**Round robot vacuum cleaner: product brief**

**Who and why**
- For people in small flats with hard floors who want daily dust, hair and crumbs gone without an app or a map.
- Our consumer brand sells it and has it made under contract. Our own desk handles returns, so users must be able to clean and renew the wearing parts at home.
- 200,000 a year.

**What it does**
- Sweeps, sucks and wipes in one pass, started by one button.
- Finds its own way: after meeting a wall it is moving off again within 5 s.
- Looks at home beside the larger robots in the shop.

**Targets**
- At most 270 mm across in any direction and 65 mm high, over everything that sticks out.
- At most 500 g.
- Cleaning path at least 200 mm wide, right up to a skirting board that it runs along.
- Wiped path at least 100 mm wide.
- Floor speed 0.15 to 0.3 m/s.
- Runs 1.3 h on a charge, drawing 3 W.
- Holds at least 25 ml of dust.
- Crosses floor strips 2 mm high.
- Emptying, and changing whatever wears, takes no tools and no pull above 20 N.

**Must fit**
- Our 5 V USB charging lead, with a 3.5 x 1.35 mm barrel plug. It gives at most 0.5 A, and a charge takes at most 8 h.

**Environment and safety**
- Dry rooms, 5 to 35 °C. A damp wipe, but no standing water.
- IEC 60335-2-2 for the appliance, IEC 62133-2 for the battery.
- A small child's finger, 5.6 mm, must not reach fast blades, even with the dust container out.

**The maker**
- A contract maker of small appliances with pressing, die casting, moulding, turning, painting and electronics lines, and regional suppliers of motors, textiles, batteries, springs and packaging.

---

## What the brief fixes

Three limits shape everything: 65 mm of height, 3 W, and a robot that must leave walls unaided. At 3 W for 1.3 h it needs 3.9 Wh. The worst drive cases are steady running with brushes, scraper and cloth dragging, and a blocked body. The worst case for the gears is a stalled motor.

## Main choices

| Question | Taken | Alternative | Why it loses |
|---|---|---|---|
| Leaving a wall | One motor and a free-swivelling wheel carrier | Two driven side wheels with contact switches | Needs a second 17 g motor, a second gear train and a moving bumper, for heading control nobody asked for |
| Blower | Flat, under the bin | On edge | The scroll is 65 mm across; with 7 mm of ground clearance it stands 72 mm high, over the limit |
| Brush drive | Belts from the drive train | A motor each | Two more motors to feed from the same 3 W |
| Energy | One 18650 lithium cell, 35 g | Three nickel AA cells | About 80 g |
| Emptying | Bin lifts out of the top | Drawer at the rear | The exhaust duct fills the rear |

## Fitting a blower under a bin

The body is 230 mm across and its deck is at 52 mm. Upward from the belly at 7 mm come the flat blower motor, a plate at 21.6, the 50 mm impeller, its cover up to 32.5, the bin's shelf at 34.7, the filter at 40.4 and the lid. A raised disc gives the familiar turret look and brings the height to 56.5 mm.

Air enters a floor mouth 58 mm wide and 5.6 mm deep in the middle, rises through a chimney in the bin, goes down through the filter into the impeller, and leaves by 14 rear slots. I estimate 1.2 l/s. Over 277 mm² that is 4.3 m/s, which should lift fine sand; coarser grit and crumbs are to be tested.

A 4 mm sponge ring seals bin to blower, squeezed to 2.4 mm once the bin has risen against the lid. At about 4 kPa over 440 mm² it lifts the bin with 1.8 N. Three magnets pull the lid down with about 5 N, so it stays shut.

## Driving and turning with one motor

A worm and 24-tooth wheel, then two 18:30 stages, give 66.7:1. The motor's 7,200 rpm becomes 108 rpm at an upright spindle. A 24:16 bevel pair turns the axle at 162 rpm, and 26 mm wheels give π × 0.026 × 162 / 60 = 0.22 m/s.

Both wheels are fast on the axle, 36 mm apart. While both grip, they hold the carrier's heading and the body trails behind. When the body is blocked, one tyre slips at about 0.65 N and the spindle's torque swings the carrier round. Until the other tyre slips too, that torque can reach 2 × 0.65 × 13 × 1.5 = 25 N mm, against an estimated 2 to 6 N mm of bearing drag. A rim on the carrier runs 0.1 mm under the gearbox floor and keeps it from rocking.

| Drive | Needed | Available |
|---|---|---|
| Whole train, reckoned at the spindle | Wheels and both brushes | 1 mN m × 66.7 × 0.35 = 23 mN m |
| Wheels | Rolling drag, still to be measured, plus 0.15 to 0.35 N where the scraper touches and 0.05 N at the cloth | 0.26 W less 0.09 W for the brushes, over 0.22 m/s = 0.77 N; one tyre slips first, at about 0.65 N |
| Gear teeth at stall | 105 N mm / 7.5 mm = 14 N | About 30 MPa in the 18-tooth acetal pinion, roughly half of yield |

Everything after the worm runs on plain bearings; at 300 rpm and below, ball bearings would add nothing. The controller stops both motors after 2 s of stall.

## Sweeping to the skirting

Each brush sweeps 80 mm about a point 78 mm off the centre line. Together they span 236 mm and reach 3 mm past the body's side. Square silicone belts drive them 2:1 at 150 rpm; a reversing gear makes them turn opposite ways, and the belts slip when hair jams a brush. The brushes snap on a split hexagon.

Behind the mouth hangs a soft scraper, free at both ends, so that it folds either way over a strip. The cloth is held only at its front edge. Its tail wipes by its own weight, so the wheels keep their load.

## Pieces at 200,000 a year

| Pieces | Material | Process and what it asks |
|---|---|---|
| Shell, base, lid, disc, button, gearbox, carrier, blower housing, impeller, frames | ABS | Injection moulding: walls mostly 1.2 to 1.6 mm, drafted. The exhaust slots cut through a ledge, so the two mould halves form them without a slide |
| Bin, bin cover, brush hubs | PP | Injection moulding, for flexing catches; hubs then drilled for tufts |
| Gears | PA6 against acetal | Injection moulding: unlike plastics at every mesh |
| Idlers, wheel hubs, brush pulleys, couplings | Acetal | Injection moulding |
| Mouth with scraper | TPE | Injection moulding |
| Tyres | Natural rubber | Pressed and cured, stripped off a core |
| Axle, gear shaft, brush shafts | Steel C10C | Axle and gear shaft headed from wire, brush shafts cut from it; the knurls for their press fits aren't in the model yet |
| Filter, cloth; pad, seal | Felt; foam | Die-cut |
| Board | FR4 | Etched and populated |

Bought in: two brushed motors, the protected cell, belts, tufts, sockets and plugs, switch, magnets, washers, pins, screws and hook tape. The maker lists no heading or rubber curing, so suppliers for both must be found.

## Wires that never cross a joint

Everything electrical sits in the fixed chassis. Pairs run from the motors and charging socket, and three leads from the cell, to keyed plugs on one board above the blower duct. Forks in the base hold the motor leads. The board charges only between 3 and 44 °C.

## Building and servicing

Idlers and mouth go into the base first. The drive unit is built on the bench and screwed in, followed by brush shafts, belts, cell, blower, board and leads. The shell closes with six screws from below. Bin, lid, cloth and brushes come last and come off by hand. Scraper, tyres, belts and cell sit behind screws.

## Check against the brief

Three changes that this section requires before release are not yet in the model: it still has screws where hand latches and clips must go, and it has no edge sensors and no damp guard at the cell.

| Target | Verdict |
|---|---|
| 270 mm across, 65 mm high | Met: 244 mm at worst, over body and one brush; 56.5 mm |
| 500 g | Estimated at 410 g; to be weighed |
| 200 mm path, up to the skirting | Met in reach: 236 mm, 3 mm past the side; pick-up between brushes and mouth to be tested |
| 100 mm wiped | Met: close to 120 mm where the cloth's tail first touches the floor, and less only toward its rounded rear corners |
| 0.15 to 0.3 m/s | Met at rated load and 3.7 V: 0.22 m/s; a full cell, at 4.2 V, brings it nearer 0.3 m/s, to be tested |
| 1.3 h at 3 W | 0.8 A × 3.7 V = 2.96 W and 4.44 Wh / 3 W = 1.48 h, both nominal; to be tested |
| 25 ml of dust | Met: about 32 ml beside the chimney, up to the filter |
| 2 mm strips | Soft mouth at 3 mm and cloth at 2.5 mm, both up to 0.6 mm lower once the floor pan settles; lowest rigid part at 3.7 mm. From rest, pushing the idlers' load of roughly 2 N up a square edge takes 0.7 × 2 = 1.4 N, against about 0.65 N of grip; the run-up or extra grip that it needs has to be worked out, then tested |
| Away from a wall in 5 s | Half a turn of the carrier takes about 0.5 s at rated speed; to be tested on several floors |
| No tools, 20 N | Missed for scraper, tyres, belts and cell, which need a screwdriver. Before release, hand latches must replace the shell's six screws, and clips those of the inlet frame and carrier cover, with the impeller and magnets still out of a child's reach. To be worked out: the latches' places and grip, and guards for what the lifted shell lays bare, which is the magnets' open bores and a duct outlet 8 mm wide, 22 mm from the impeller. Brushes and bin tabs about 15 N, lid about 5 N, cloth and filter by hand; forces to be tested |
| USB lead, 0.5 A, 8 h | Met: 0.3 A; 1.2 Ah / 0.3 A = 4 h plus the slower finish, and the charger stops at 6 h |
| 5.6 mm finger | Met: grille openings about 3.4 mm |
| One button | Met: one push button starts and stops both motors |
| 5 to 35 °C | The board charges with the cell at 3 to 44 °C, which leaves it 9 °C of warming in a 35 °C room; that and running to be tested |
| IEC standards | To be tested |
| Damp wipe | Not shown: a latch window of the right idler opens beside the cell, over the cloth's edge, and needs a guard |
| Looks at home in the shop | The disc gives the turret look; the buyer has yet to judge |

Of these weak spots I accept the random path and the open chimney; the others stay open:
- **Stairs:** nothing senses an edge, so the robot must be kept from stairs. It could fall on someone below, so before release it needs edge sensors, tested to stop the drive motor before a wheel goes over. Their places have to be worked out for both ends, since the carrier can push the body backward after a wall. So does a way off the edge: the drive motor is switched one way only, and can't back the robot away.
- **Coverage:** its path is random.
- **Gaps in the sweep:** a 9 mm strip on each side, between brush circle and mouth, gets only thrown dirt and the cloth. If dirt stays there, the tufts must grow or the mouth widen.
- **Scraper height:** it hangs 0.8 mm up and relies on the floor pan settling to come within 0.2 to 0.3 mm of the floor. Where it settles less, the flap must be longer.
- **Bin:** the chimney has no flap, so a tipped bin can spill.
- **Turning:** it depends on tyre grip, which varies with the floor. A floor that defeats it calls for a grippier rubber.

design.py (build123d, millimetres) builds the pieces and their assembly, and ends with product, the parts list, where each made piece names the folder of its shop programs. Its other words: bodies: what moves as one, the first standing still; joins: how the copies of a body hold; joints: a tree, each at 0 in the pose drawn; after: joints that move first; holds_by: the pair that keeps a setting, or hand, or load; loose: taken away before the rest moves; flexible: thin and springy; stops: copies that meet at the end of a range; couples: gears, screws, belts and cables; followers: pushed along until they touch; rolls: how it runs on the floor; cables: drawn only; order: each copy with the way it comes from, and how far; show: about six seconds of the product at work; along: threaded on before the wire is fixed; flexes: a piece that bends as the hinge; pushed: stays until it is moved on; in_place: wound, tied or threaded where it sits; yearly: how many are made in a year; spec: the ratings, loads, sizes and flows of such a product; drives: what moves each axis. Part 1 of 3:

FILE: design.py
"""Slim round sweeping robot: bump-and-go swivel drive, two belt-driven side brushes, a blower and a lift-out bin. It heads toward +y."""

import functools
from math import acos, atan2, cos, degrees, hypot, pi, radians, sin, tan

from build123d import *


CUT, KEEP = Mode.SUBTRACT, Mode.INTERSECT
ON_BASE = (Align.CENTER, Align.CENTER, Align.MIN)
SIDES = (-1, 1)


def polar(r, angle, about=(0, 0)):
    return about[0] + r * cos(radians(angle)), about[1] + r * sin(radians(angle))


# Mouldings: walls, drafts and fits
WALL, THIN, RIB = 1.6, 1.2, 1.1
DRAFT, FINE_DRAFT, PILOT_DRAFT = 1, 0.6, 0.7
PLAY, RUN_PLAY, END_PLAY, LEAD_IN = 0.15, 0.2, 0.2, 0.3  # play on steel, and between two mouldings
TIGHT, SNUG, TYRE_STRETCH = 0.08, 0.02, 0.5  # interference on a knurl, on the plain shaft beside a motor's knurl, and of a tyre

# Tapping screws as (diameter, length, pilot, clearance hole, boss)
BIG_SCREW = (2.6, 8, 2.05, 3, 5.4)
SMALL_SCREW = (2.2, 6.5, 1.75, 2.6, 4.8)
WASHER_HEAD_D = 6

# Shell
BODY_R, SKIRT_Z, TOP_Z = 115, 18, 52
KNEE_R, KNEE_Z, DECK_R = 114.3, 44.5, 106.5
GROOVE_R, GROOVE_DEPTH, GROOVE_END_X, DECK_BEVEL = (99.8, 103), 1.2, 31.3, (0.9, 0.5)
FLANK_Y, FLANK_DEPTH = (-11.5, -1.5), 2
VENT_HALF, VENT_R, VENT_LEDGE_Z, VENT_DRAFT = 30.5, 112, 32.5, 3
SLOTS, SLOT_PITCH, SLOT_W, SLOT_Z = 14, 4.2, 1.7, (30.5, 40.7)
NOTCH_HALF, NOTCH_BACK_R, NOTCH_Z, NOTCH_RAMP = 23, 93.5, 45.5, ((97, 45.5), (111, 50.8))

# Turret disc, lid and button
DISC_AT, DISC_R, DISC_HEIGHT, DISC_GAP = (0, 66.6), 22, 4.5, 0.7
LID_AT, LID_R, LID_GAP = (0, -38.7), 59.5, 0.5
BUTTON_AT, BUTTON_D, BUTTON_GAP = (0, -83), 10, 0.45
SYMBOL_R, SYMBOL_W, SYMBOL_DEPTH = 1.8, 0.5, 0.2
DISC_SEAT_Z, PEG_D, PEG_Z = 50.9, 3, 53.9
PEGS = [polar(14, a, DISC_AT) for a in (30, 150, 270)]
LID_SEAT_Z, MAGNET_D, MAGNET_H, MAGNET_SKIN = 48.2, 8, 3, 0.9  # the magnets lie under the seat, inside the screwed body
MAGNETS, MAGNET_Z = [(-47, -20), (47, -20), (-18, -82.5)], LID_SEAT_Z - MAGNET_SKIN - MAGNET_H
STRIKER_BORE, STRIKER_D, STRIKER_T, STRIKER_Z = 4.3, 9, 0.8, LID_SEAT_Z + 0.1  # steel washers ISO 7089 M4, each drawn down with about 1.7 N
BUTTON_STOP_Z, BUTTON_TRAVEL, BUTTON_FLOAT = 45, 0.3, 0.6  # the float keeps the switch free at all tolerances
BUTTON_BORE, BUTTON_DRAFT, BUTTON_HOOK_Y, BUTTON_BARB, BUTTON_SLIT = 11.1, 2.5, (-1, 2), 0.4, 1
BUTTON_FOOT_Z = BUTTON_STOP_Z - BUTTON_FLOAT - 0.4
SCOOP_AT, SCOOP_R, SCOOP_Z = (44, -42), 13, 38.5  # finger scoops beside the bin, 16 wide at its tabs

# Base
BELLY_Z, BELLY_R, BELLY_ROUND, RIM_R, RIM_Z = 7, 97, 14, 113.1, 20.8
FLOOR_Z = BELLY_Z + WALL
CASE_SCREWS = [polar(101, a) for a in (65, 115, 185, 230, 310, 355)]
CASE_JOINT_Z, TOWER_BORE, TOWER_SOCKET = 38, 5.9, 1.5
RIM_RIBS = (10, 50, 80, 100, 130, 170, 200, 245, 270, 295)
WIRE_GUIDES, FAN_GUIDE, WIRE_D, GUIDE_Z, GUIDE_SLOT = [(-52.5, 5), (-47, -32)], (-26, -65), 1.2, 17, 2.1  # each fork pinches a pair of leads

# Swivel drive
# Both wheels are fast on the axle. While both grip they hold the carrier's heading, and the body trails straight behind it.
# At a wall one tyre slips (about 0.65 N), and the carrier swings round the other with up to 25 N mm, against 2 to 6 N mm of bearing drag.
SWIVEL_AT, WELL_R, WELL_Z = (0, 70), 29, 27.2
WHEEL_D, WHEEL_W, WHEEL_X, HUB_D, TREADS = 26, 10, 18, 20, 24
AXLE_Z, AXLE_D, AXLE_END_D, AXLE_COLLAR, HUB_BOSS_W = WHEEL_D / 2, 3, 2.5, (4.4, 1), WHEEL_W + END_PLAY
AXLE_STEP, AXLE_HALF = WHEEL_X - HUB_BOSS_W / 2, WHEEL_X + HUB_BOSS_W / 2 - THIN
BEVEL_MODULE, BEVEL_TEETH, BEVEL_PINION_TEETH, BEVEL_TOE = 0.8, 24, 16, 0.7
BEVEL_DISH, BEVEL_BACK, PINION_BACK, PINION_NOSE = 5.6, 8.6, 10.2, 2
CARRIER_R, CARRIER_HALF, CARRIER_Z, CARRIER_SCREW_Y, TROUGH_R = 18.5, 12.6, 22.3, 15, 7.8
CARRIER_SPLIT_Z = AXLE_Z - (AXLE_D + PLAY) / 2
SPIGOT_D, SPIGOT_H = 3.8, 0.8
SPINDLE_D, SPINDLE_CORE, SPINDLE_HEX = 6, 2.8, 4.4
SPINDLE_FOOT_D, THRUST_TOP_Z, STEADY_GAP = 5.82, WELL_Z - 0.05, 0.1  # the steadying rim lets the carrier rock by half a degree at most

# Gear train: worm 1:24, then 18:30 twice, 66.7:1 in all; its greased plain journals turn at 108 to 300 rpm
MODULE, PRESSURE_ANGLE, BACKLASH = 0.5, 20, 0.14
WORM_WHEEL_TEETH, PINION_TEETH, WHEEL_TEETH, PULLEY_TEETH = 24, 18, 30, 24
WORM_D, WORM_THREAD, WORM_HUB, WORM_BORE_L = 5.5, 4, 6.3, 7.5
STAGE = MODULE * (PINION_TEETH + WHEEL_TEETH) / 2
MIDDLE_ANGLE, REVERSER_ANGLE = 135, -35
MIDDLE_AT = polar(STAGE, MIDDLE_ANGLE, SWIVEL_AT)
WORM_WHEEL_AT = polar(STAGE, 180, MIDDLE_AT)
REVERSER_AT = polar(MODULE * PULLEY_TEETH, REVERSER_ANGLE, WORM_WHEEL_AT)
LOW_GEAR_Z, HIGH_GEAR_Z, THRUST_Z = (31, 34), (34.5, 37.5), (30.5, 38.2)
GATE_PIP_D, WORM_WHEEL_GATE_R, MIDDLE_GATE_R = 1.2, 3, 5.9  # the gates' pips stand beside the thrust faces
PIN_D, GEAR_PIN_L, GEAR_SHAFT_Z, BEARING_FLOOR_Z = 2, 12, (28.4, 47.3), 28.2
GEAR_COLLAR_D, GEAR_COLLAR_Z = 3.6, (37.4, THRUST_Z[1] - END_PLAY)

# Drive motor, size 130, and the gearbox
MOTOR_D, MOTOR_FLATS, MOTOR_L, MOTOR_NOSE, MOTOR_TAIL, MOTOR_SHAFT = 20, 15, 25, (6, 1.6), (10, 2), 9.5
MOTOR_X, MOTOR_Y, MOTOR_Z = -33.2, WORM_WHEEL_AT[1] - (WORM_D + MODULE * WORM_WHEEL_TEETH) / 2, 32.5
MOTOR_TAB_Y, MOTOR_TAB_Z, TAB_L = 6.5, 4, 3
KNURL_RIDGES, KNURL_RIDGE, KNURL_L = 12, 0.2, 4.5
MOTOR_RPM, MOTOR_TORQUE, MOTOR_STALL, TRAIN_EFFICIENCY = 7200, 0.001, 0.0045, 0.35
GEARBOX_Z = MOTOR_Z + MOTOR_FLATS / 2
GEAR_ROOM_X, GEAR_ROOM_Y, GEAR_ROOM_CORNER = 9.6, 88, 10
GEARBOX_MOUNTS = [(35, 62), (-22, 98.5), (-40, 52.5)]
MOUNT_ROOM, MOUNT_RIB = 6, (1.3, 8)  # a rib round each mounting screw ties its ear to the walls
GEARBOX_SCREWS = [(7.2, 85.6), (-20, 56.4), (-53, 83.1)]

# Belts and brushes
BRUSH_AT, BRUSH_R, TUFTS, TUFT_TIP, BRUSH_ANGLE = (78, 42), 40, 6, (8.6, 2.2), 8
BELT_Z, BELT_W, SMALL_PULLEY_D, BIG_PULLEY_D, PULLEY_HALF = 46.4, 1.4, 10, 20, 1.9
PULLEY_GEAR_Z, REVERSER_POST_D, REVERSER_POST_Z = (42.1, 44.5), 4.4, 46.7
BRUSH_WELL_R, BRUSH_WELL_Z, BRUSH_TOWER_Z = 17, 17.6, 43.3
BRUSH_SHAFT_D, BRUSH_SHAFT_Z, JOURNAL_D, JOURNAL_Z = 3, (17.4, 48.3), 6, 24.4
COUPLING_HEX, COUPLING_Z, BARB, PRONG_GAP = 5, (5.4, 8.2, 15.9), 0.35, 1.6
BRUSH_HUB_R, BRUSH_HUB_Z, HUB_KNEE_Z = 13, (5, 14.5), 9.2
TUFT_D, TUFT_DEPTH, TUFT_Z, TUFT_SLOPE = 2.5, 4.8, 7.2, 27
TUFT_R = BRUSH_HUB_R - (HUB_KNEE_Z - TUFT_Z) * tan(radians(TUFT_SLOPE))

# Idlers, and the latches at the ends of their pins
IDLER_AT, IDLER_D, IDLER_W, IDLER_PIN_L, IDLER_TREADS, POCKET = (70, -52), 22, 10, 22, 20, (13, 26, 23.6)
PIN_SEAT_X, LATCH_X, LATCH_Y, LATCH_Z, LATCH_ROOM = 9.1, IDLER_PIN_L / 2 + PLAY, (-2, 11), (8.2, 12.4), 1.2
LATCH_BARB, LATCH_BARB_W, LATCH_TIP_Z = 0.85, 3.6, 9.7

# Hook tape and cloth
# The cloth is held at its front edge only. Its limp tail wipes with its own weight (0.05 N when damp), so the wheels keep their load.
TAPE_AT, TAPE_SIDE, TAPE_T = (46, -22), 25, 1.5
CLOTH_W, CLOTH_T, CLOTH_CORNERS, CLOTH_Y, DRAPE_ANGLE, DRAPE_R = 120, 1.5, (5, 22), (-8, -36, -76), 10, 20
CLOTH_Z = BELLY_Z - 2 * TAPE_T - CLOTH_T
DRAPE_SLOPE_L = (CLOTH_Z - (2 * DRAPE_R + CLOTH_T) * (1 - cos(radians(DRAPE_ANGLE)))) / sin(radians(DRAPE_ANGLE))
DRAPE_END_Y = CLOTH_Y[1] - (2 * DRAPE_R + CLOTH_T) * sin(radians(DRAPE_ANGLE)) - DRAPE_SLOPE_L * cos(radians(DRAPE_ANGLE))

# Inlet, bin and filter
# 1.2 l/s rises at 4.3 m/s through the inlet's 277 mm2, which lifts crumbs and sand, and passes the filter's 27 cm2 at 0.45 m/s.
INLET_HALF, INLET_DEPTH, INLET_R, INLET_Y, MOUTH_Z = 29, 5.6, 176, -3, 3
SCRAPER_HALF, SCRAPER_T, SCRAPER_SLIT, SCRAPER_Z = 26, 0.8, 1.2, 0.8  # the frame's clamp and the robot's weight bring the scraper down to just above the floor
FLANGE_W, FLANGE_T, FLANGE_SQUEEZE, FRAME_Z, FRAME_COLLAR_Z = 3.8, 1.2, 0.35, 13.6, 20
BEAD_AT, BEAD_W, BEAD_H = 2.5, 1, 0.6
FRAME_SCREWS = [(-44, -1.4), (44, -1.4), (0, 22)]
BIN_R, BIN_HALF, BIN_REAR_Y, BIN_STEP_Y, BIN_CORNER, BIN_GAP = 56, 38, -73, -14.5, 7, 0.5
BIN_FLOOR_Z, BIN_SHELF_Z, BIN_RIM_Z, CHIMNEY_Z, BIN_WELL_Z = FRAME_Z + WALL + 0.4, 34.7, 48.6, 44, 20
LIP_DEPTH, CATCH_L, CATCH_BARB, CATCH_Z, BIN_TAB, BAFFLE_Y, BAFFLE_DEPTH = 4.4, 10, 0.6, (45.2, 47.2), 2.6, -11, 5
OUTLET_D, OUTLET_FLAT_X = 31, 14.2
FILTER_AT, FILTER_SIZE, FILTER_CORNER, FILTER_T, FILTER_Z, FILTER_LAND = (0, -43), (68, 52), 5, 1, 40.4, 3
FILTER_HOOK_W, FILTER_HOOK_X, FILTER_BARB, FILTER_CATCH_Z = 5, OUTLET_FLAT_X - PLAY, 0.45, BIN_SHELF_Z - 0.05

# Blower with its size 300 motor
FAN_AT, FAN_R, VANES, VANE_T, VANE_SWEEP, INTAKE_D = (0, -52), 25, 9, 1.2, 50, 28
GRILLE_BARS, GRILLE_HUB_R = 12, 5  # no opening passes a child's finger of 5.6
FAN_MOTOR_D, FAN_MOTOR_L, FAN_MOTOR_NOSE, FAN_MOTOR_SHAFT = 24.4, 12.3, (6.2, 1.2), 7.4
FAN_RPM, FAN_TORQUE, FAN_STALL, FAN_TAB_Y, FAN_TAB_Z = 12000, 0.0008, 0.003, 3, 11.2
MOTOR_SCREW, MOTOR_SCREW_HEAD, MOTOR_SCREWS, MOTOR_TAP_L = (1.7, 0.35, 3), (3, 0.6), [(-8, 0), (8, 0)], 2.4  # M1.7 x 3, on the motor's 16 mm circle
PLATE_Z, FAN_Z, DUCT_Z = 21.6, (23.9, 30.2), 30.9
# The seal is soft semi-closed-cell EPDM sponge, 95 kg/m3, 4 kPa at 40 % (modulus 0.01 MPa), which squeezing makes airtight. It lifts the bin against the lid, and the magnets hold both down.
SEAL_BORE, SEAL_D, SEAL_T = 31, 39, 4
SCROLL_AT, SCROLL_R, TONGUE_ANGLE, DUCT_END_R, OUTLET_Y = (-1.5, -50), 32.5, 250, 109, -99
BLOWER_SCREWS = [(-37.8, -42), (-37.8, -72), (34.8, -42), (34.8, -74)]
SCREW_POSTS, PILOT_DEPTH, POST_CORE = ((WELL_Z, GEARBOX_MOUNTS), (PLATE_Z, BLOWER_SCREWS)), 7.2, 3.8  # the posts are cored from below

# Cell, size 18650, 65 long and 3 more for its protection board
CELL_D, CELL_L, CELL_X, CELL_Y, CELL_RIBS_Y = 18.6, 68, 49.5, -83.5, (-65, -29)
CELL_PAD, PAD_SQUEEZE, CELL_GUSSET = (10, 24, 4, 1), 1.2, 6.4
CELL_Z = FLOOR_Z + CELL_PAD[2] - PAD_SQUEEZE + CELL_D / 2
CELL_SIDE_PLAY, CELL_END_PLAY, CELL_GIVE = 0.3, 0.75, 1.1  # only the pad presses on the cell: the cradle lies CELL_GIVE below it

# Charging socket, barrel 3.5 x 1.35, in the right flank
JACK_ANGLE, JACK_FACE_R, JACK_Z, JACK_SIDE, JACK_L, JACK_NOSE, JACK_PITCH = 340, 111.1, 22.6, 7.4, 8, (6, 3.4), 3

# Board, with JST PH sockets
BOARD_AT, BOARD_SIZE, BOARD_CORNER, BOARD_T, BOARD_Z = (0, -86.6), (88, 20), 1.5, 1.6, 36
BOARD_TOP = BOARD_Z + BOARD_T
BOARD_SCREWS, BOARD_PEGS, BOARD_PEG_D, BOARD_PEG_HOLE = [(-10, -92.8), (10, -92.8)], [(-16.8, -94), (21, -79.2)], 2, 2.3
SOCKETS = [(-37.5, -82.1, 180, 2), (-37.5, -91.1, 180, 2), (37.5, -82, 0, 2), (37.5, -90.8, 0, 3)]  # (x, y, facing, poles): drive motor, blower, charging socket, cell
SOCKET_PITCH, SOCKET_HOLE, SOCKET_X, SOCKET_CHEEK, SOCKET_H, PLUG_END, PLUG_Z = 2, 0.75, (-1.35, 6.25), 1.95, 4.8, 8.3, 2.3
SWITCH_SIDE, SWITCH_H, PLUNGER_D, PLUNGER_H = 6, 3.5, 3.5, 5


# ---- Features that all mouldings use

def level(z):
    return Plane.XY.offset(z)


def lean(height, angle=DRAFT):
    return abs(height) * tan(radians(angle))


def pull(amount, angle=DRAFT, mode=Mode.ADD):
    """Extrudes the last sketch up or down, narrowing by the draft angle."""
    drafted = []
    for prism in extrude(amount=amount, mode=Mode.PRIVATE).solids():
        root = prism.faces().sort_by(Axis.Z)[0 if amount > 0 else -1].center()
        sides = [f for f in prism.faces() if abs(f.normal_at().Z) < 0.01]
        drafted.append(prism.draft(sides, Plane(root, z_dir=(0, 0, amount)), angle))
    add(drafted, mode=mode)


def spin(corners, at=((0, 0),), mode=Mode.ADD, rounds=()):
    """Revolves (radius, z) corners about upright axes; rounds: (corner number, radius)."""
    with BuildSketch(Plane.XZ) as section:
        Polygon(*corners, align=None)
        for k, radius in rounds:
            fillet(section.vertices().sort_by_distance((*corners[k], 0))[0], radius)
    body = revolve(section.sketch, Axis.Z, mode=Mode.PRIVATE)
    with Locations(*at):
        add(body, mode=mode)


def post(d, z0, z1, at=((0, 0),), angle=FINE_DRAFT, mode=Mode.ADD):
    """A round boss or cored hole that narrows from z0 to z1."""
    spin([(0, z0), (d / 2, z0), (d / 2 - lean(z1 - z0, angle), z1), (0, z1)], at, mode)


def ring(bore, d, z0, z1, at=((0, 0),), mode=Mode.ADD):
    """A round wall that thins from z0 to z1."""
    less = lean(z1 - z0, FINE_DRAFT)
    spin([(bore / 2, z0), (d / 2, z0), (d / 2 - less, z1), (bore / 2 + less, z1)], at, mode)


def hole(d, mouth, end, at=((0, 0),), lead=LEAD_IN):
    """A straight pin hole with a lead-in at its mouth."""
    way = 1 if end > mouth else -1
    entry = [(d / 2 + lead, mouth), (d / 2, mouth + way * lead)] if lead else [(d / 2, mouth)]
    spin([(0, mouth), *entry, (d / 2, end), (0, end)], at, CUT)


def pilot(size, mouth, end, at, lead=LEAD_IN):
    """A tapping screw's cored hole, drafted about its nominal size."""
    way, r, less = 1 if end > mouth else -1, size[2] / 2, lean(end - mouth, PILOT_DRAFT) / 2
    entry = [(r + less + lead, mouth), (r + less, mouth + way * lead)] if lead else [(r + less, mouth)]
    spin([(0, mouth), *entry, (r - less, end), (0, end)], at, CUT)


def shaft_corners(d, z0, z1):
    r = d / 2
    return [(0, z0), (r - LEAD_IN, z0), (r, z0 + LEAD_IN), (r, z1 - LEAD_IN), (r - LEAD_IN, z1), (0, z1)]


def shaft(d, z0, z1):
    spin(shaft_corners(d, z0, z1))


def bars(spans):
    """Rectangles (x0, x1, y0, y1) as one sketch."""
    with BuildSketch() as plan:
        for x0, x1, y0, y1 in spans:
            with Locations(((x0 + x1) / 2, (y0 + y1) / 2)):
                Rectangle(abs(x1 - x0), abs(y1 - y0))
    return plan.sketch


def ears(places, d, toward):
    """Round-ended screw ears, each running to its point on the body."""
    with BuildSketch() as plan:
        for (x, y), (u, v) in zip(places, toward):
            with Locations(((x + u) / 2, (y + v) / 2)):
                SlotCenterToCenter(hypot(u - x, v - y), d, rotation=degrees(atan2(v - y, u - x)))
    return plan.sketch


def mirrored(at):
    return [(s * at[0], at[1]) for s in SIDES]


# ---- Shell, disc, lid and button

def bin_outline(grow):
    with BuildSketch() as plan:
        with Locations(LID_AT):
            Circle(BIN_R + grow)
        add(bars([(-BIN_HALF - grow, BIN_HALF + grow, BIN_REAR_Y - grow, BODY_R)]), mode=KEEP)
        fillet([v for v in plan.vertices() if abs(v.X) > BIN_HALF + grow - 0.1], BIN_CORNER + grow)
    return plan.sketch


def bin_form(grow, top=BIN_RIM_Z, bottom=None):
    """The bin's outside, grown all round: deep over the inlet, shallow over the blower."""
    bottom = BIN_FLOOR_Z - grow if bottom is None else bottom
    shelf = BIN_SHELF_Z - grow + (grow > 0) * BIN_GAP
    with BuildPart() as form:
        with BuildSketch(level(top)):
            add(bin_outline(grow + (top - BIN_RIM_Z) * tan(radians(DRAFT))))
        pull(bottom - top)
        with BuildSketch(level(0)):
            add(bars([(-BODY_R, BODY_R, -BODY_R, BIN_STEP_Y - grow + lean(shelf))]))
        pull(shelf, mode=CUT)
    return form.part


def deck_groove(grow):
    """The groove round the deck, which stops either side of the finger notch."""
    inner, outer, floor = GROOVE_R[0] - grow, GROOVE_R[1] + grow, TOP_Z - GROOVE_DEPTH - grow
    with BuildPart() as groove:
        spin([(inner - DECK_BEVEL[0], TOP_Z), (inner, TOP_Z - DECK_BEVEL[1]), (inner + 0.1, floor), (outer - 0.1, floor), (outer + 0.1, TOP_Z)])
        with BuildSketch(level(floor - 1)):
            add(bars([(grow - GROOVE_END_X, GROOVE_END_X - grow, -BODY_R, 0)]))
        pull(TOP_Z - floor + 2, 3, CUT)
    return groove.part


def flank_channel(grow):
    """The groove down each flank, where a bumper would end."""
    floor, depth = TOP_Z - GROOVE_DEPTH - grow, FLANK_DEPTH + grow
    with BuildPart() as channel:
        spin([(BODY_R - depth, SKIRT_Z), (BODY_R + 2, SKIRT_Z), (BODY_R + 2, TOP_Z + 1), (sum(GROOVE_R) / 2, TOP_Z + 1), (sum(GROOVE_R) / 2, floor),
              (DECK_R - 1 - 0.4 * grow, floor), (KNEE_R - depth, KNEE_Z - 0.2 - 0.4 * grow)])
        with BuildSketch(level(TOP_Z + 1)):
            add(bars([(-2 * BODY_R, 2 * BODY_R, FLANK_Y[0] - grow - 0.2, FLANK_Y[1] + grow + 0.2)]))
        pull(SKIRT_Z - TOP_Z - 2, FINE_DRAFT, KEEP)
    return channel.part


def vent_recess(grow, floor):
    with BuildPart() as recess:
        r = VENT_R - grow
        spin([(r, floor), (BODY_R + 2, floor), (BODY_R + 2, TOP_Z + 1), (r - lean(TOP_Z + 1 - floor, VENT_DRAFT), TOP_Z + 1)])
        with BuildSketch(level(TOP_Z + 1)):
            add(bars([(-VENT_HALF - grow - 0.2, VENT_HALF + grow + 0.2, -2 * BODY_R, 0)]))
        pull(floor - TOP_Z - 2, mode=KEEP)
    return recess.part


def finger_notch(grow):
    with BuildPart() as notch:
        (r0, z0), (r1, z1) = NOTCH_RAMP
        spin([(NOTCH_BACK_R - grow, NOTCH_Z - grow), (r0 + 0.2 * grow, z0 - grow), (r1, z1 - grow), (r1, TOP_Z + 1), (NOTCH_BACK_R - grow - 0.3, TOP_Z + 1)])
        with BuildSketch(level(TOP_Z + 1)):
            add(bars([(-NOTCH_HALF - grow - 0.1, NOTCH_HALF + grow + 0.1, -2 * BODY_R, 0)]))
        pull(NOTCH_Z - TOP_Z - 4, mode=KEEP)
    return notch.part


def scoops(grow, mode):
    spin([(0, SCOOP_Z - grow), (SCOOP_R + grow - 0.5, SCOOP_Z - grow), (SCOOP_R + grow, LID_SEAT_Z + 1), (0, LID_SEAT_Z + 1)], mirrored(SCOOP_AT), mode, [(1, 5 + grow)])


def jack_notch(w, open_z, r0, r1):
    """A round-ended notch about the charging socket's axis, widening toward open_z."""
    r, reach = w / 2, open_z - JACK_Z
    with BuildPart() as notch:
        with BuildSketch(Plane((*polar(r0, JACK_ANGLE), 0), x_dir=(*polar(1, JACK_ANGLE + 90), 0), z_dir=(*polar(1, JACK_ANGLE), 0))):
            with Locations((0, JACK_Z)):
                Circle(r)
                add(Face(Wire.make_polygon([(-r, 0), (r, 0), (r + lean(reach, 3), reach), (-r - lean(reach, 3), reach)][::1 if reach > 0 else -1])))
        extrude(amount=r1 - r0)
    return notch.part


def skirt_notch():
    return jack_notch(JACK_NOSE[0] + 2 * RUN_PLAY, SKIRT_Z - 1, JACK_FACE_R, BODY_R + 1)


def shell_room():
    """The hollow under the shell, less all that hangs into it."""
    ceiling = TOP_Z - WALL
    with BuildPart() as room:
        spin([(0, SKIRT_Z), (BODY_R - WALL, SKIRT_Z), (KNEE_R - WALL, KNEE_Z - 0.7), (DECK_R - 0.6, ceiling), (0, ceiling)], rounds=[(2, 1), (3, 1)])
        # Walls behind the recesses
        add(deck_groove(WALL - 0.3), mode=CUT)
        add(flank_channel(WALL), mode=CUT)
        add(vent_recess(WALL, SLOT_Z[0]), mode=CUT)
        add(finger_notch(WALL), mode=CUT)
        post(2 * (DISC_R + DISC_GAP + WALL), TOP_Z, DISC_SEAT_Z - WALL, [DISC_AT], DRAFT, CUT)
        post(2 * (LID_R + LID_GAP + WALL), TOP_Z, LID_SEAT_Z - WALL, [LID_AT], DRAFT, CUT)
        add(bin_form(BIN_GAP + WALL, bottom=BIN_WELL_Z), mode=CUT)
        scoops(WALL, CUT)
        post(MAGNET_D + 2 * THIN + 0.1, LID_SEAT_Z, MAGNET_Z, MAGNETS, DRAFT, CUT)
        post(BUTTON_BORE + 2 * THIN, LID_SEAT_Z, BUTTON_FOOT_Z - BUTTON_TRAVEL, [BUTTON_AT], mode=CUT)
        post(BIG_SCREW[4] + 2 * lean(ceiling - CASE_JOINT_Z, FINE_DRAFT), ceiling, CASE_JOINT_Z, CASE_SCREWS, mode=CUT)
        # Fence that leads the exhaust from the duct to the slots
        with BuildSketch(level(ceiling)):
            add(bars([(-VENT_HALF - 1.2, VENT_HALF + 1.2, -BODY_R, OUTLET_Y + WALL)]))
            add(bars([(-VENT_HALF + 0.4, VENT_HALF - 0.4, -BODY_R, OUTLET_Y)]), mode=CUT)
        pull(DUCT_Z + WALL + END_PLAY - ceiling, FINE_DRAFT, CUT)
        # Ribs that hold the cell down
        with BuildSketch(level(LID_SEAT_Z - 1)):
            add(bars([(CELL_X - 5, CELL_X + 5, y - 0.7, y + 0.7) for y in CELL_RIBS_Y]))
        pull(CELL_Z + CELL_D / 2 - LID_SEAT_Z + 1, FINE_DRAFT, CUT)
    return room.part


@functools.cache
def make_shell():
    with BuildPart() as shell:
        spin([(0, SKIRT_Z), (BODY_R, SKIRT_Z), (KNEE_R, KNEE_Z), (DECK_R, TOP_Z), (0, TOP_Z)])
        add(shell_room(), mode=CUT)
        add(deck_groove(0), mode=CUT)
        add(flank_channel(0), mode=CUT)
        add(finger_notch(0), mode=CUT)
        # Exhaust: the slots break through the recess's ledge, so the two mould halves form them
        add(vent_recess(0, VENT_LEDGE_Z), mode=CUT)
        with BuildSketch(Plane.XZ.offset(-OUTLET_Y + 1)):
            with GridLocations(SLOT_PITCH, 0, SLOTS, 1):
                half, top = SLOT_W / 2, SLOT_W / 2 - lean(SLOT_Z[1] - VENT_LEDGE_Z, FINE_DRAFT)
                Polygon((-half, SLOT_Z[0]), (half, SLOT_Z[0]), (half, VENT_LEDGE_Z), (top, SLOT_Z[1]), (-top, SLOT_Z[1]), (-half, VENT_LEDGE_Z), align=None)
        extrude(amount=BODY_R + OUTLET_Y, mode=CUT)
        # Seat of the disc, with its pegs and the stub of the sprue
        post(2 * (DISC_R + DISC_GAP), TOP_Z, DISC_SEAT_Z, [DISC_AT], DRAFT, CUT)
        spin(shaft_corners(PEG_D, DISC_SEAT_Z - LEAD_IN, PEG_Z), PEGS)
        post(3.4, DISC_SEAT_Z, PEG_Z, [DISC_AT], 2)
        # Seat of the lid and the bin's well
        post(2 * (LID_R + LID_GAP), TOP_Z, LID_SEAT_Z, [LID_AT], DRAFT, CUT)
        add(bin_form(BIN_GAP), mode=CUT)
        scoops(0, CUT)
        hole(MAGNET_D + 0.1, MAGNET_Z, MAGNET_Z + MAGNET_H, MAGNETS)
        hole(SEAL_D + 1.4, BIN_SHELF_Z, BIN_SHELF_Z - WALL, [FAN_AT], 0)
        pilot(BIG_SCREW, CASE_JOINT_Z, TOP_Z - GROOVE_DEPTH - THIN, CASE_SCREWS)
        # The button's bore, with a notch for each of its hooks and one for its gate's scar
        hole(BUTTON_BORE, LID_SEAT_Z, BUTTON_FOOT_Z - BUTTON_TRAVEL, [BUTTON_AT])
        with BuildSketch(level(BUTTON_STOP_Z)):
            with Locations(BUTTON_AT):
                add(bars([(-BUTTON_D + 2, BUTTON_D - 2, BUTTON_HOOK_Y[0] - RUN_PLAY, BUTTON_HOOK_Y[1] + RUN_PLAY), (-1.6, 1.6, 2 - BUTTON_D, 0)]))
        extrude(amount=-2, mode=CUT)
        # The skirt closes over the nose of the charging socket
        add(skirt_notch(), mode=CUT)
    return shell.part


def make_disc():
    top = TOP_Z + DISC_HEIGHT
    with BuildPart() as disc:
        spin([(DISC_R - WALL + 0.1, DISC_SEAT_Z), (DISC_R + 0.1, DISC_SEAT_Z), (DISC_R, top), (0, top), (0, top - WALL), (DISC_R - WALL, top - WALL)], rounds=[(2, 0.5), (5, 0.5)])
        # Sockets for the shell's pegs
        sockets, mouth = [(x - DISC_AT[0], y - DISC_AT[1]) for x, y in PEGS], DISC_SEAT_Z + END_PLAY
        post(PEG_D + RUN_PLAY + 2 * RIB, top - WALL, mouth, sockets, DRAFT)
        post(PEG_D + RUN_PLAY, mouth, top - WALL, sockets, DRAFT, CUT)
    return disc.part


def make_lid():
    under = TOP_Z - WALL
    magnets = [(x - LID_AT[0], y - LID_AT[1]) for x, y in MAGNETS]
    with BuildPart() as lid:
        spin([(LID_R - THIN, LID_SEAT_Z), (LID_R + 0.05, LID_SEAT_Z), (LID_R, TOP_Z), (0, TOP_Z), (0, under), (LID_R - THIN - 0.05, under)], rounds=[(2, 0.4), (5, 0.5)])
        # Seats for the strikers
        ring(STRIKER_D + 0.1, STRIKER_D + 0.1 + 2 * RIB, under, STRIKER_Z, magnets)
        ring(STRIKER_BORE, STRIKER_BORE + 2 * RIB, under, STRIKER_Z + STRIKER_T, magnets)
        hole(BUTTON_D + 2 * BUTTON_GAP, under, TOP_Z, [(BUTTON_AT[0] - LID_AT[0], BUTTON_AT[1] - LID_AT[1])], 0)
    return lid.part


def make_button():
    """Unpigmented, so that the lamp beneath it shines through. It clicks in from above."""
    r, catch, under, tip = BUTTON_D / 2, BUTTON_STOP_Z - BUTTON_FLOAT, TOP_Z - THIN, BOARD_TOP + PLUNGER_H
    foot_r, barb_r, nose = r + lean(TOP_Z - BUTTON_FOOT_Z, BUTTON_DRAFT), BUTTON_BORE / 2 + BUTTON_BARB, BUTTON_FOOT_Z - 1.3
    with BuildPart() as hooks:
        spin([(foot_r - RIB, BUTTON_FOOT_Z), (foot_r - RIB + 0.1, nose), (foot_r - 0.2, nose), (barb_r, BUTTON_FOOT_Z), (barb_r - 0.02, catch), (foot_r - 0.5, catch)])
        with BuildSketch(level(nose)):
            add(bars([(-BUTTON_D, BUTTON_D, *BUTTON_HOOK_Y)]))
        extrude(amount=catch - nose, mode=KEEP)
    with BuildPart() as button:
        spin([(0, TOP_Z), (r, TOP_Z), (foot_r, BUTTON_FOOT_Z), (foot_r - RIB, BUTTON_FOOT_Z), (r - RIB + 0.04, under), (1.2, under), (1.1, tip), (0, tip)], rounds=[(1, 0.4), (4, 0.3), (5, 0.4)])
        # Slits free the two hooks
        with BuildSketch(level(BUTTON_FOOT_Z)):
            add(bars([(-BUTTON_D, BUTTON_D, y, y + s * BUTTON_SLIT) for y, s in zip(BUTTON_HOOK_Y, SIDES)]))
            Circle(2, mode=CUT)
        pull(under - 0.5 - BUTTON_FOOT_Z, FINE_DRAFT, CUT)
        add(hooks.part)
        # The sunk on-off sign
        with BuildSketch(level(TOP_Z)):
            SlotArc(Edge.make_three_point_arc(polar(SYMBOL_R, 130), polar(SYMBOL_R, 270), polar(SYMBOL_R, 50)), SYMBOL_W)
            with Locations((0, 0.6 * SYMBOL_R)):
                SlotCenterToCenter(SYMBOL_R, SYMBOL_W, rotation=90)
        extrude(amount=-SYMBOL_DEPTH, mode=CUT)
    return button.part


# ---- Base

def inlet(grow):
    """The floor inlet: straight behind, bowed in front."""
    with BuildSketch() as plan:
        with Locations((0, INLET_Y + INLET_DEPTH - INLET_R)):
            Circle(INLET_R + grow)
        add(bars([(-INLET_HALF - grow, INLET_HALF + grow, INLET_Y - grow, BODY_R)]), mode=KEEP)
        fillet([v for v in plan.vertices() if abs(v.X) > 1], 1.2 + grow)
    return plan.sketch


def idler_pocket(grow):
    w, length, top = POCKET
    with BuildPart() as pocket:
        with BuildSketch(level(BELLY_Z)):
            RectangleRounded(w + 2 * grow + 0.3, length + 2 * grow, 2 + grow)
        pull(top + grow - BELLY_Z, FINE_DRAFT)
        with BuildSketch(Plane.YZ) as arch:
            side = length / 2 + grow + 1
            Polygon((-side, BELLY_Z), (side, BELLY_Z), (side, top - 8 + 0.4 * grow), (side - 9 - 0.6 * grow, top + grow), (-side + 9 + 0.6 * grow, top + grow), (-side, top - 8 + 0.4 * grow), align=None)
            fillet(arch.vertices().group_by(Axis.Y)[-1], 6 + grow)
        extrude(amount=w, both=True, mode=KEEP)
    return pocket.part


def at_pin_ends(x0, x1, y0, y1):
    """A rectangle, measured outward from an idler's middle, at all four pin ends."""
    return bars([(x + s * x0, x + s * x1, y + y0, y + y1) for x, y in mirrored(IDLER_AT) for s in SIDES])


def latch_rooms():
    """The windows in which the latches spring; the mould's halves meet at the tips of the barbs."""
    top, plan = IDLER_D / 2 + PIN_D / 2 + WALL, (PIN_SEAT_X, LATCH_X + RIB + LATCH_ROOM, LATCH_Y[0] - LATCH_ROOM, LATCH_Y[1])
    with BuildPart() as rooms:
        with BuildSketch(level(top)):
            add(at_pin_ends(*[v + s * lean(top - LATCH_TIP_Z, 3) for v, s in zip(plan, 2 * SIDES)]))
        pull(LATCH_TIP_Z - top, 3)
        with BuildSketch(level(LATCH_TIP_Z)):
            add(at_pin_ends(*plan))
        extrude(amount=BELLY_Z - LATCH_TIP_Z)
    return rooms.part


def idler_latches():
    """A blade faces each pin end; the pin bends it aside by 0.7 (1 % strain), and its barb closes underneath."""
    seat, tip = IDLER_D / 2 - PIN_D / 2 - 0.05, LATCH_X - LATCH_BARB
    with BuildPart() as latches:
        with BuildSketch(level(LATCH_Z[0])):
            add(at_pin_ends(LATCH_X, LATCH_X + RIB, LATCH_Y[0], LATCH_Y[1] + THIN / 2))
        extrude(amount=LATCH_Z[1] - LATCH_Z[0])
        with BuildSketch(Plane.XZ.offset(-IDLER_AT[1])):
            Polygon((LATCH_X, seat), (tip, seat), (tip, LATCH_TIP_Z), (LATCH_X, LATCH_Z[0]), align=None)
            mirror(about=Plane.YZ)
        barbs = extrude(amount=LATCH_BARB_W / 2, both=True, mode=Mode.PRIVATE)
        with Locations(*[(x, 0) for x, _ in mirrored(IDLER_AT)]):
            add(barbs)
    return latches.part


def jack_pocket(root):
    """It takes the push and pull of the plug; the socket lies on its middle rib."""
    front, back, half, top = JACK_FACE_R + 0.1, JACK_FACE_R - JACK_L - 0.1, JACK_SIDE / 2 + 0.1, JACK_Z + JACK_SIDE / 2
    with BuildPart() as pocket:
        with BuildSketch(level(root)):
            add(bars([(back - 1.5, front + 1.5, -half - 1.5, half + 1.5), *[(back - 6, back, s * half, s * (half + 1.5)) for s in SIDES]]))
            add(bars([(back, front, -half, half)]), mode=CUT)
        pull(top - root, FINE_DRAFT)
        with BuildSketch(level(root)):
            add(bars([(back - 0.5, front + 0.5, -0.65, 0.65)]))
        pull(top - JACK_SIDE - root, FINE_DRAFT)
    add(pocket.part, rotation=(0, 0, JACK_ANGLE))


def base_fittings():
    """Wells, towers, posts and cradles that stand in the base."""
    brushes, idlers, root = mirrored(BRUSH_AT), mirrored(IDLER_AT), BELLY_Z + WALL / 2
    with BuildPart() as fittings:
        post(2 * (WELL_R + WALL) + 0.3, root, WELL_Z, [SWIVEL_AT])
        post(2 * (BRUSH_WELL_R + WALL), root, BRUSH_WELL_Z + WALL, brushes, DRAFT)
        post(JOURNAL_D + 2 * WALL, BRUSH_WELL_Z, BRUSH_TOWER_Z, brushes)
        post(TOWER_BORE + 2 * 1.4, root, CASE_JOINT_Z + TOWER_SOCKET, CASE_SCREWS)
        for top, places in SCREW_POSTS:
            post(BIG_SCREW[4] + 0.2, root, top, places)
            post(POST_CORE + 2 * THIN, root, top - PILOT_DEPTH, places)
        post(SMALL_SCREW[4], root, FRAME_Z, FRAME_SCREWS)
        with Locations(*idlers):
            add(idler_pocket(WALL))
        with BuildSketch(level(root)):
            with Locations(*idlers):
                Rectangle(2 * PIN_SEAT_X + 0.1, PIN_D + 2 * THIN + 0.3)
        pull(IDLER_D / 2 + PIN_D / 2 + WALL - root)
        with BuildSketch(level(root)):
            add(at_pin_ends(POCKET[0] / 2 + WALL / 2, LATCH_X + RIB + LATCH_ROOM + 1.4, LATCH_Y[0] - LATCH_ROOM - 1.4, LATCH_Y[1] + WALL))
        pull(LATCH_Z[1] - root)
        jack_pocket(root)
        # Cell cradle, gusseted end stops and wire forks
        with BuildSketch(level(root)):
            add(bars([(CELL_X - CELL_D / 2 - 2, CELL_X + CELL_D / 2 + 2, y - 0.7, y + 0.7) for y in CELL_RIBS_Y]))
            for y, s in zip((CELL_Y - CELL_END_PLAY, CELL_Y + CELL_L + CELL_END_PLAY), SIDES):
                add(bars([(CELL_X - 5, CELL_X + 5, y, y + s * 1.4), *[(CELL_X + u * 3.6, CELL_X + u * 5, y, y + s * CELL_GUSSET) for u in SIDES]]))
        pull(CELL_Z - root, FINE_DRAFT)
        with BuildSketch(Plane.XZ.offset(-CELL_Y)):
            with Locations((CELL_X, CELL_Z)):
                SlotCenterToCenter(2 * (CELL_GIVE - CELL_SIDE_PLAY), CELL_D + 2 * CELL_SIDE_PLAY, rotation=90)
        extrude(amount=-CELL_L, mode=CUT)
        with BuildSketch(level(root)):
            add(bars([(x + s * GUIDE_SLOT / 2, x + s * (GUIDE_SLOT / 2 + 1.4), y - 2, y + 2) for x, y in (*WIRE_GUIDES, FAN_GUIDE) for s in SIDES]))
        pull(GUIDE_Z - root, FINE_DRAFT)
        with BuildSketch(level(root)):
            with Locations(*[Rot(0, 0, a) * Pos(RIM_R - 5, 0) for a in RIM_RIBS]):
                Rectangle(8.4, RIB + 0.2)
        pull(RIM_Z - 1 - root, FINE_DRAFT)
        # All of them end within the sloping wall
        spin([(BELLY_R - 5, root), (BELLY_R - 0.2, root), (RIM_R - WALL / 2, SKIRT_Z + 0.4), (BODY_R, SKIRT_Z + 0.4), (BODY_R, 0), (BELLY_R - 5, 0)], mode=CUT, rounds=[(1, BELLY_ROUND - WALL / 2)])
    return fittings.part


@functools.cache
def make_base():
    brushes, idlers = mirrored(BRUSH_AT), mirrored(IDLER_AT)
    with BuildPart() as base:
        spin([(0, BELLY_Z), (BELLY_R, BELLY_Z), (RIM_R, SKIRT_Z), (RIM_R - 0.15, RIM_Z), (RIM_R - WALL + 0.1, RIM_Z), (RIM_R - WALL, SKIRT_Z + 0.85), (BELLY_R - 0.5, FLOOR_Z), (0, FLOOR_Z)],
             rounds=[(1, BELLY_ROUND), (6, BELLY_ROUND - WALL)])
        add(base_fittings())
        # The rim steps round the shell's flank grooves, which clock the shell
        with BuildSketch(level(BELLY_Z)):
            add(bars([(s * (BODY_R - FLANK_DEPTH - WALL - 1.1), s * (BODY_R + 5), FLANK_Y[0] - WALL - 0.2, FLANK_Y[1] + WALL + 0.2) for s in SIDES]))
        extrude(amount=RIM_Z, mode=CUT)
        # Drive well and brush wells with their bearings
        post(2 * WELL_R + 0.3, BELLY_Z, WELL_Z, [SWIVEL_AT], mode=CUT)
        post(2 * BRUSH_WELL_R, BELLY_Z, BRUSH_WELL_Z, brushes, DRAFT, CUT)
        post(JOURNAL_D + 2 * RUN_PLAY, BRUSH_WELL_Z, BRUSH_TOWER_Z - 3, brushes, mode=CUT)
        hole(BRUSH_SHAFT_D + PLAY, BRUSH_TOWER_Z - 3, BRUSH_TOWER_Z, brushes)
        # Idler pockets; each pin bears in an open slot, and a latch clicks under each of its ends
        with Locations(*idlers):
            add(idler_pocket(0), mode=CUT)
        add(latch_rooms(), mode=CUT)
        for x, y in idlers:
            with BuildSketch(Plane.YZ.offset(x)):
                with Locations((y, IDLER_D / 2)):
                    r, drop = PIN_D / 2 + 0.05, IDLER_D / 2 - BELLY_Z
                    Circle(r)
                    Polygon((-r - LEAD_IN, -drop), (r + LEAD_IN, -drop), (r, 0), (-r, 0), align=None)
            extrude(amount=PIN_SEAT_X + 0.5, both=True, mode=CUT)
        add(idler_latches())
        # Notches for the charging socket's nose and lugs
        add(jack_notch(JACK_NOSE[0] + RUN_PLAY, JACK_Z + JACK_SIDE, JACK_FACE_R - 1, BODY_R), mode=CUT)
        add(jack_notch(JACK_PITCH + 2, JACK_Z + JACK_SIDE, JACK_FACE_R - JACK_L - 3, JACK_FACE_R - JACK_L + 1), mode=CUT)
        with BuildSketch(level(BELLY_Z)):
            add(inlet(THIN + 0.1))
        extrude(amount=WALL, mode=CUT)
        # Screw wells and pilots
        post(TOWER_BORE, BELLY_Z, CASE_JOINT_Z - WALL, CASE_SCREWS, mode=CUT)
        hole(BIG_SCREW[3], CASE_JOINT_Z - WALL, CASE_JOINT_Z, CASE_SCREWS, 0)
        hole(BIG_SCREW[4] + 0.4, CASE_JOINT_Z + TOWER_SOCKET, CASE_JOINT_Z, CASE_SCREWS)
        for top, places in SCREW_POSTS:
            pilot(BIG_SCREW, top, top - PILOT_DEPTH, places)
            post(POST_CORE, BELLY_Z, top - PILOT_DEPTH - THIN, places, mode=CUT)
        pilot(SMALL_SCREW, FRAME_Z, BELLY_Z + 1, FRAME_SCREWS)
    return base.part


def make_inlet_mouth():
    """Soft, 65 Shore A. Its rear wall is the scraper: a thin flap, free at both ends, that folds either way over a bump."""
    with BuildPart() as mouth:
        with BuildSketch(level(FLOOR_Z)):
            add(inlet(FLANGE_W))
        extrude(amount=FLANGE_T)
        with BuildSketch(level(FLOOR_Z)):
            add(inlet(THIN))
            add(inlet(0), mode=CUT)
            add(bars([(-SCRAPER_HALF - SCRAPER_SLIT, SCRAPER_HALF + SCRAPER_SLIT, INLET_Y - FLANGE_W, INLET_Y)]), mode=CUT)
        pull(MOUTH_Z - FLOOR_Z, FINE_DRAFT)
        with BuildSketch(level(FLOOR_Z)):
            add(inlet(0))
        extrude(amount=FLANGE_T, mode=CUT)
        # Sealing bead under the frame
        with BuildSketch(level(FLOOR_Z + FLANGE_T)):
            add(inlet(BEAD_AT + BEAD_W / 2))
            add(inlet(BEAD_AT - BEAD_W / 2), mode=CUT)
        pull(BEAD_H, 5)
        # Scraper, hanging from the flange
        with BuildSketch(level(FLOOR_Z)):
            add(bars([(-SCRAPER_HALF, SCRAPER_HALF, INLET_Y - SCRAPER_T, INLET_Y)]))
        pull(SCRAPER_Z - FLOOR_Z, FINE_DRAFT)
    return mouth.part


def make_inlet_frame():
    roots, skirt = [(x / 2, y) for x, y in FRAME_SCREWS[:2]] + [(0, INLET_Y + INLET_DEPTH / 2)], SMALL_SCREW[4] + 0.5
    with BuildPart() as frame:
        with BuildSketch(level(FRAME_Z)):
            add(inlet(BEAD_AT + WALL / 2 + 0.1))
            add(ears(FRAME_SCREWS, skirt + 2 * THIN + 0.2, roots))
            add(inlet(0), mode=CUT)
        extrude(amount=WALL)
        # The wall that presses the bead runs on round each post and stiffens its ear
        with BuildSketch(level(FRAME_Z)):
            add(ears(FRAME_SCREWS, skirt + 2 * THIN, roots))
            add(ears(FRAME_SCREWS, skirt, roots), mode=CUT)
            add(inlet(BEAD_AT + WALL / 2))
            add(inlet(BEAD_AT - WALL / 2), mode=CUT)
        pull(FLOOR_Z + FLANGE_T + BEAD_H - FLANGE_SQUEEZE - FRAME_Z)
        with BuildSketch(level(FRAME_Z + WALL)):
            add(inlet(THIN))
            add(inlet(0), mode=CUT)
        pull(FRAME_COLLAR_Z - FRAME_Z - WALL, FINE_DRAFT)
        chamfer(frame.faces().sort_by(Axis.Z)[-1].outer_wire().edges(), 0.6)
        hole(SMALL_SCREW[3], FRAME_Z, FRAME_Z + WALL, FRAME_SCREWS, 0)
    return frame.part


def treaded(d, w, count, depth):
    """A crowned wheel blank about z, with cross grooves."""
    r = d / 2
    with BuildPart() as wheel:
        spin([(0, -w / 2), (r - 1.2, -w / 2), (r - 0.15, -w / 4), (r, 0), (r - 0.15, w / 4), (r - 1.2, w / 2), (0, w / 2)], rounds=[(2, 3), (4, 3)])
        for s in SIDES:
            with BuildSketch(level(s * w / 2)):
                with PolarLocations(r, count, 180 / count * (s > 0)):
                    Rectangle(2 * depth, 1.3)
            pull(-s * (w / 2 - 0.6), 2, CUT)
    return wheel.part


def spoked(rim_r, bore, w, boss_w):
    """Cores a wheel out from both sides, leaving rim, web, spokes and a boss for the bore."""
    boss = bore + 2 * WALL
    for s in SIDES:
        with BuildSketch() as pockets:
            Circle(rim_r)
            Circle(boss / 2 - 0.1, mode=CUT)
            with PolarLocations(0, 3):
                Rectangle(2 * rim_r + 2, RIB, mode=CUT)
        with BuildPart() as cores:
            with BuildSketch(level(s * w / 2)):
                add(pockets.sketch)
            pull(-s * (w - WALL) / 2)
        add(cores.part, mode=CUT)
        post(boss - 0.4, s * w / 2, s * boss_w / 2)


def make_idler():
    boss_w = POCKET[0] - 2 * END_PLAY
    with BuildPart() as idler:
        add(treaded(IDLER_D, IDLER_W, IDLER_TREADS, 0.7))
        spoked(IDLER_D / 2 - 2.4, PIN_D + PLAY, IDLER_W, boss_w)
        for s in SIDES:
            hole(PIN_D + PLAY, s * boss_w / 2, 0)
    return idler.part


def make_hook_tape():
    with BuildPart() as tape:
        Box(TAPE_SIDE, TAPE_SIDE, TAPE_T, align=ON_BASE)
    return tape.part


def make_cloth():
    front, root, rear = CLOTH_Y
    with BuildPart() as cloth:
        with BuildSketch(Plane.YZ):
            with BuildLine():
                for up in (0, CLOTH_T):
                    falling = CenterArc((root, CLOTH_Z - DRAPE_R), DRAPE_R + up, 90, DRAPE_ANGLE)
                    landing = CenterArc((DRAPE_END_Y, DRAPE_R + CLOTH_T), DRAPE_R + CLOTH_T - up, 270, DRAPE_ANGLE)
                    Line((front, CLOTH_Z + up), falling @ 0)
                    Line(falling @ 1, landing @ 1)
                    Line(landing @ 0, (rear, up))
                Line((front, CLOTH_Z), (front, CLOTH_Z + CLOTH_T))
                Line((rear, 0), (rear, CLOTH_T))
            make_face()
        extrude(amount=CLOTH_W / 2, both=True)
        for end, radius in zip((-1, 0), CLOTH_CORNERS):
            fillet(cloth.edges().filter_by(Axis.Z).group_by(Axis.Y)[end], radius)
    return cloth.part


# ---- Gears

def involute_half(pitch_r, r, module):
    """Half a tooth's angle, in radians, at radius r."""
    base_r = pitch_r * cos(radians(PRESSURE_ANGLE))
    roll = lambda at: tan(acos(min(base_r / at, 1))) - acos(min(base_r / at, 1))
    return (pi * module - BACKLASH) / 4 / pitch_r + roll(pitch_r) - roll(r)

def toothed(teeth, flank):
    """A gear's outline from the (radius, half angle) of its flank at root, base, pitch and tip."""
    right, left = ([polar(r, s * degrees(half)) for r, half in flank] for s in SIDES)
    with BuildLine() as tooth:
        for side in (right, left):
            Line(*side[:2])
            ThreePointArc(*side[1:])
        Line(right[-1], left[-1])
        Line(left[0], polar(flank[0][0], 360 / teeth - degrees(flank[0][1])))
    outline = Wire([edge.rotate(Axis.Z, 360 * k / teeth) for k in range(teeth) for edge in tooth.edges()])
    with BuildSketch() as gear:
        add(Face(outline))
    return gear.sketch


@functools.cache
def spur(teeth):
    r = MODULE * teeth / 2
    radii = (r - 1.25 * MODULE, max(r * cos(radians(PRESSURE_ANGLE)), r - MODULE), r, r + MODULE)
    return toothed(teeth, [(at, involute_half(r, at, MODULE)) for at in radii])


def spur_wheel(teeth, z0, z1):
    extrude(Pos(0, 0, z0) * spur(teeth), z1 - z0, dir=(0, 0, 1))


def bevel_teeth(teeth, mate, back):
    """Straight bevel teeth about z, their apex at the origin, up to a flat back."""
    cone, r = atan2(teeth, mate), BEVEL_MODULE * teeth / 2
    virtual, flank = r / cos(cone), []
    for rise in (-1.25 * BEVEL_MODULE, max(virtual * (cos(radians(PRESSURE_ANGLE)) - 1), -BEVEL_MODULE), 0, BEVEL_MODULE):
        radius, height = r + rise * cos(cone), r / tan(cone) - rise * sin(cone)
        flank.append((radius / height, involute_half(virtual, virtual + rise, BEVEL_MODULE) / cos(cone)))
    sections = [Pos(0, 0, z) * toothed(teeth, [(slope * z, half) for slope, half in flank]) for z in (3, back + 1)]
    loft(sections, ruled=True)
    tip_r, tip_z = r + BEVEL_MODULE * cos(cone), r / tan(cone) - BEVEL_MODULE * sin(cone)
    return tip_r, tip_z


def meshing(turn, teeth, toward, mate):
    """The angle of a gear that meshes with one turned by turn, seen from it in the direction toward."""
    return toward + 180 + 180 / mate - (turn - toward) * teeth / mate


def make_worm():
    """Single start, right hand; its origin is the point where it meshes."""
    pitch, tip, root = pi * MODULE, WORM_D / 2 + MODULE, WORM_D / 2 - 1.25 * MODULE
    gap = lambda r: (pitch + BACKLASH) / 4 + (r - WORM_D / 2) * tan(radians(PRESSURE_ANGLE))
    with BuildPart() as turn:
        with BuildLine() as path:
            Helix(pitch, pitch, WORM_D / 2)
        with BuildSketch(Plane.XZ):
            Polygon((root, -gap(root)), (tip + 0.1, -gap(tip + 0.1)), (tip + 0.1, gap(tip + 0.1)), (root, gap(root)), align=None)
        sweep(path=path.line, is_frenet=True)
    hub, end = root - 0.1, -WORM_THREAD - WORM_HUB
    with BuildPart() as worm:
        spin([(0, end), (hub, end), (hub, -WORM_THREAD), (tip, 1.2 - WORM_THREAD), (tip, WORM_THREAD - 1.2), (hub, WORM_THREAD), (0, WORM_THREAD)])
        for k in range(-3, 3):
            with Locations((0, 0, k * pitch)):
                add(turn.part, mode=CUT)
        hole(PIN_D - SNUG, end, end + WORM_BORE_L)
        post(PIN_D - 0.1, end + WORM_BORE_L, WORM_THREAD, angle=DRAFT, mode=CUT)
    return worm.part


def make_worm_wheel():
    with BuildPart() as wheel:
        spur_wheel(WORM_WHEEL_TEETH, *LOW_GEAR_Z)
        spur_wheel(PINION_TEETH, LOW_GEAR_Z[1], HIGH_GEAR_Z[1] + END_PLAY)
        ring(4.2, 8.2, LOW_GEAR_Z[0], LOW_GEAR_Z[0] + 1.6, mode=CUT)
        post(4.2, LOW_GEAR_Z[0], THRUST_Z[0] + 0.1)
        post(GATE_PIP_D, HIGH_GEAR_Z[1], THRUST_Z[1] - END_PLAY, [(WORM_WHEEL_GATE_R, 0)])
        hole(GEAR_COLLAR_D + RUN_PLAY, THRUST_Z[1], GEAR_COLLAR_Z[0], lead=0)
        hole(PIN_D - TIGHT, GEAR_COLLAR_Z[0], THRUST_Z[0])
    return wheel.part


def make_middle_gear():
    with BuildPart() as gear:
        spur_wheel(PINION_TEETH, LOW_GEAR_Z[0] - END_PLAY, HIGH_GEAR_Z[0])
        spur_wheel(WHEEL_TEETH, *HIGH_GEAR_Z)
        ring(4.6, 9.8, HIGH_GEAR_Z[1], HIGH_GEAR_Z[1] - 1.5, mode=CUT)
        post(4.6, HIGH_GEAR_Z[1], THRUST_Z[1] - END_PLAY)
        post(GATE_PIP_D, HIGH_GEAR_Z[1], THRUST_Z[1] - END_PLAY, [(MIDDLE_GATE_R, 0)])
        post(4.6, LOW_GEAR_Z[0], THRUST_Z[0] + 0.1)
        hole(PIN_D + PLAY, THRUST_Z[0] + 0.1, THRUST_Z[1])
    return gear.part


def make_spindle():
    """The output gear, moulded with the spindle on which the carrier swivels."""
    shoulder, end, top, r = CARRIER_Z - END_PLAY, AXLE_Z + BEVEL_DISH + 0.6, GEARBOX_Z + WALL - 0.1, SPINDLE_D / 2
    with BuildPart() as spindle:
        spur_wheel(WHEEL_TEETH, *LOW_GEAR_Z)
        ring(7.4, 11.2, LOW_GEAR_Z[1], LOW_GEAR_Z[1] - 1.4, mode=CUT)
        spin([(0, shoulder), (SPINDLE_FOOT_D / 2, shoulder), (r, THRUST_Z[0] + 0.1), (r + 1, THRUST_Z[0] + 0.1), (r + 1, LOW_GEAR_Z[0]), (r + 0.4, LOW_GEAR_Z[1]),
              (r + 0.35, THRUST_Z[1] - END_PLAY), (r, THRUST_Z[1] - END_PLAY), (r - 0.04, top - LEAD_IN), (r - 0.34, top), (0, top)])
        with BuildSketch(level(shoulder)):
            RegularPolygon(SPINDLE_HEX / 2, 6, major_radius=False)
        pull(end - shoulder, FINE_DRAFT)
        post(SPINDLE_CORE + 0.4, top, end + SMALL_SCREW[1] + 2, mode=CUT)
        pilot(SMALL_SCREW, end, end + SMALL_SCREW[1] + 0.7, [(0, 0)])
    return spindle.part


def make_bevel_gear():
    """Its origin is the apex, on the axle."""
    top = CARRIER_Z - END_PLAY - AXLE_Z
    with BuildPart() as gear:
        r, z = bevel_teeth(BEVEL_TEETH, BEVEL_PINION_TEETH, BEVEL_BACK)
        spin([(0, BEVEL_DISH), (BEVEL_TOE * r - 1.1, BEVEL_DISH), (BEVEL_TOE * r + 0.3, BEVEL_TOE * z - 0.4), (r - 0.1, BEVEL_TOE * z - 0.4), (r - 0.02, BEVEL_BACK), (0, BEVEL_BACK)], mode=KEEP)
        post(SPINDLE_D + 3, BEVEL_BACK, top)
        with BuildSketch(level(top)):
            RegularPolygon(SPINDLE_HEX / 2 + 0.05, 6, major_radius=False)
        pull(BEVEL_DISH - top, FINE_DRAFT, CUT)
    return gear.part


def make_bevel_pinion():
    """Its origin is the apex, under the spindle."""
    heel = CARRIER_HALF - WALL - END_PLAY
    with BuildPart() as pinion:
        r, z = bevel_teeth(BEVEL_PINION_TEETH, BEVEL_TEETH, PINION_BACK)
        toe = BEVEL_TOE * z
        spin([(0, toe + 0.7), (BEVEL_TOE * r - 1, toe + 0.7), (BEVEL_TOE * r + 0.3, toe - 0.2), (r - 0.1, toe - 0.2), (r - 0.02, PINION_BACK), (0, PINION_BACK)], mode=KEEP)
        post(AXLE_COLLAR[0] + 2.4, toe + 1, PINION_NOSE, angle=DRAFT)
        post(AXLE_D + 3, PINION_BACK, heel)
        hole(AXLE_D - TIGHT, PINION_NOSE, heel)
    return pinion.part


def belt_groove(d, flange):
    """Corners of a pulley's groove and flanges, from below upward."""
    bottom, half = (d - BELT_W) / 2, BELT_W / 2 + 0.05
    return [(flange, BELT_Z - PULLEY_HALF), (flange, BELT_Z - half - 0.25), (bottom, BELT_Z - half), (bottom, BELT_Z + half), (flange, BELT_Z + half + 0.25)]


def pulley_gear(bore, bore_end):
    """The groove lies above the teeth, so that a belt goes on with both gears in place."""
    foot, top, flange = GEARBOX_Z + WALL + END_PLAY, BELT_Z + PULLEY_HALF, SMALL_PULLEY_D / 2 + 0.25
    spur_wheel(PULLEY_TEETH, *PULLEY_GEAR_Z)
    post(7.4, PULLEY_GEAR_Z[0], foot)
    spin([(0, PULLEY_GEAR_Z[1]), *belt_groove(SMALL_PULLEY_D, flange), (flange, top), (0, top)])
    hole(bore, foot, bore_end)


def make_pulley_gear():
    with BuildPart() as gear:
        pulley_gear(PIN_D - TIGHT, GEAR_SHAFT_Z[1])
        ring(5, 8.2, PULLEY_GEAR_Z[0] - 0.4, PULLEY_GEAR_Z[1] - 0.4, mode=CUT)
    return gear.part
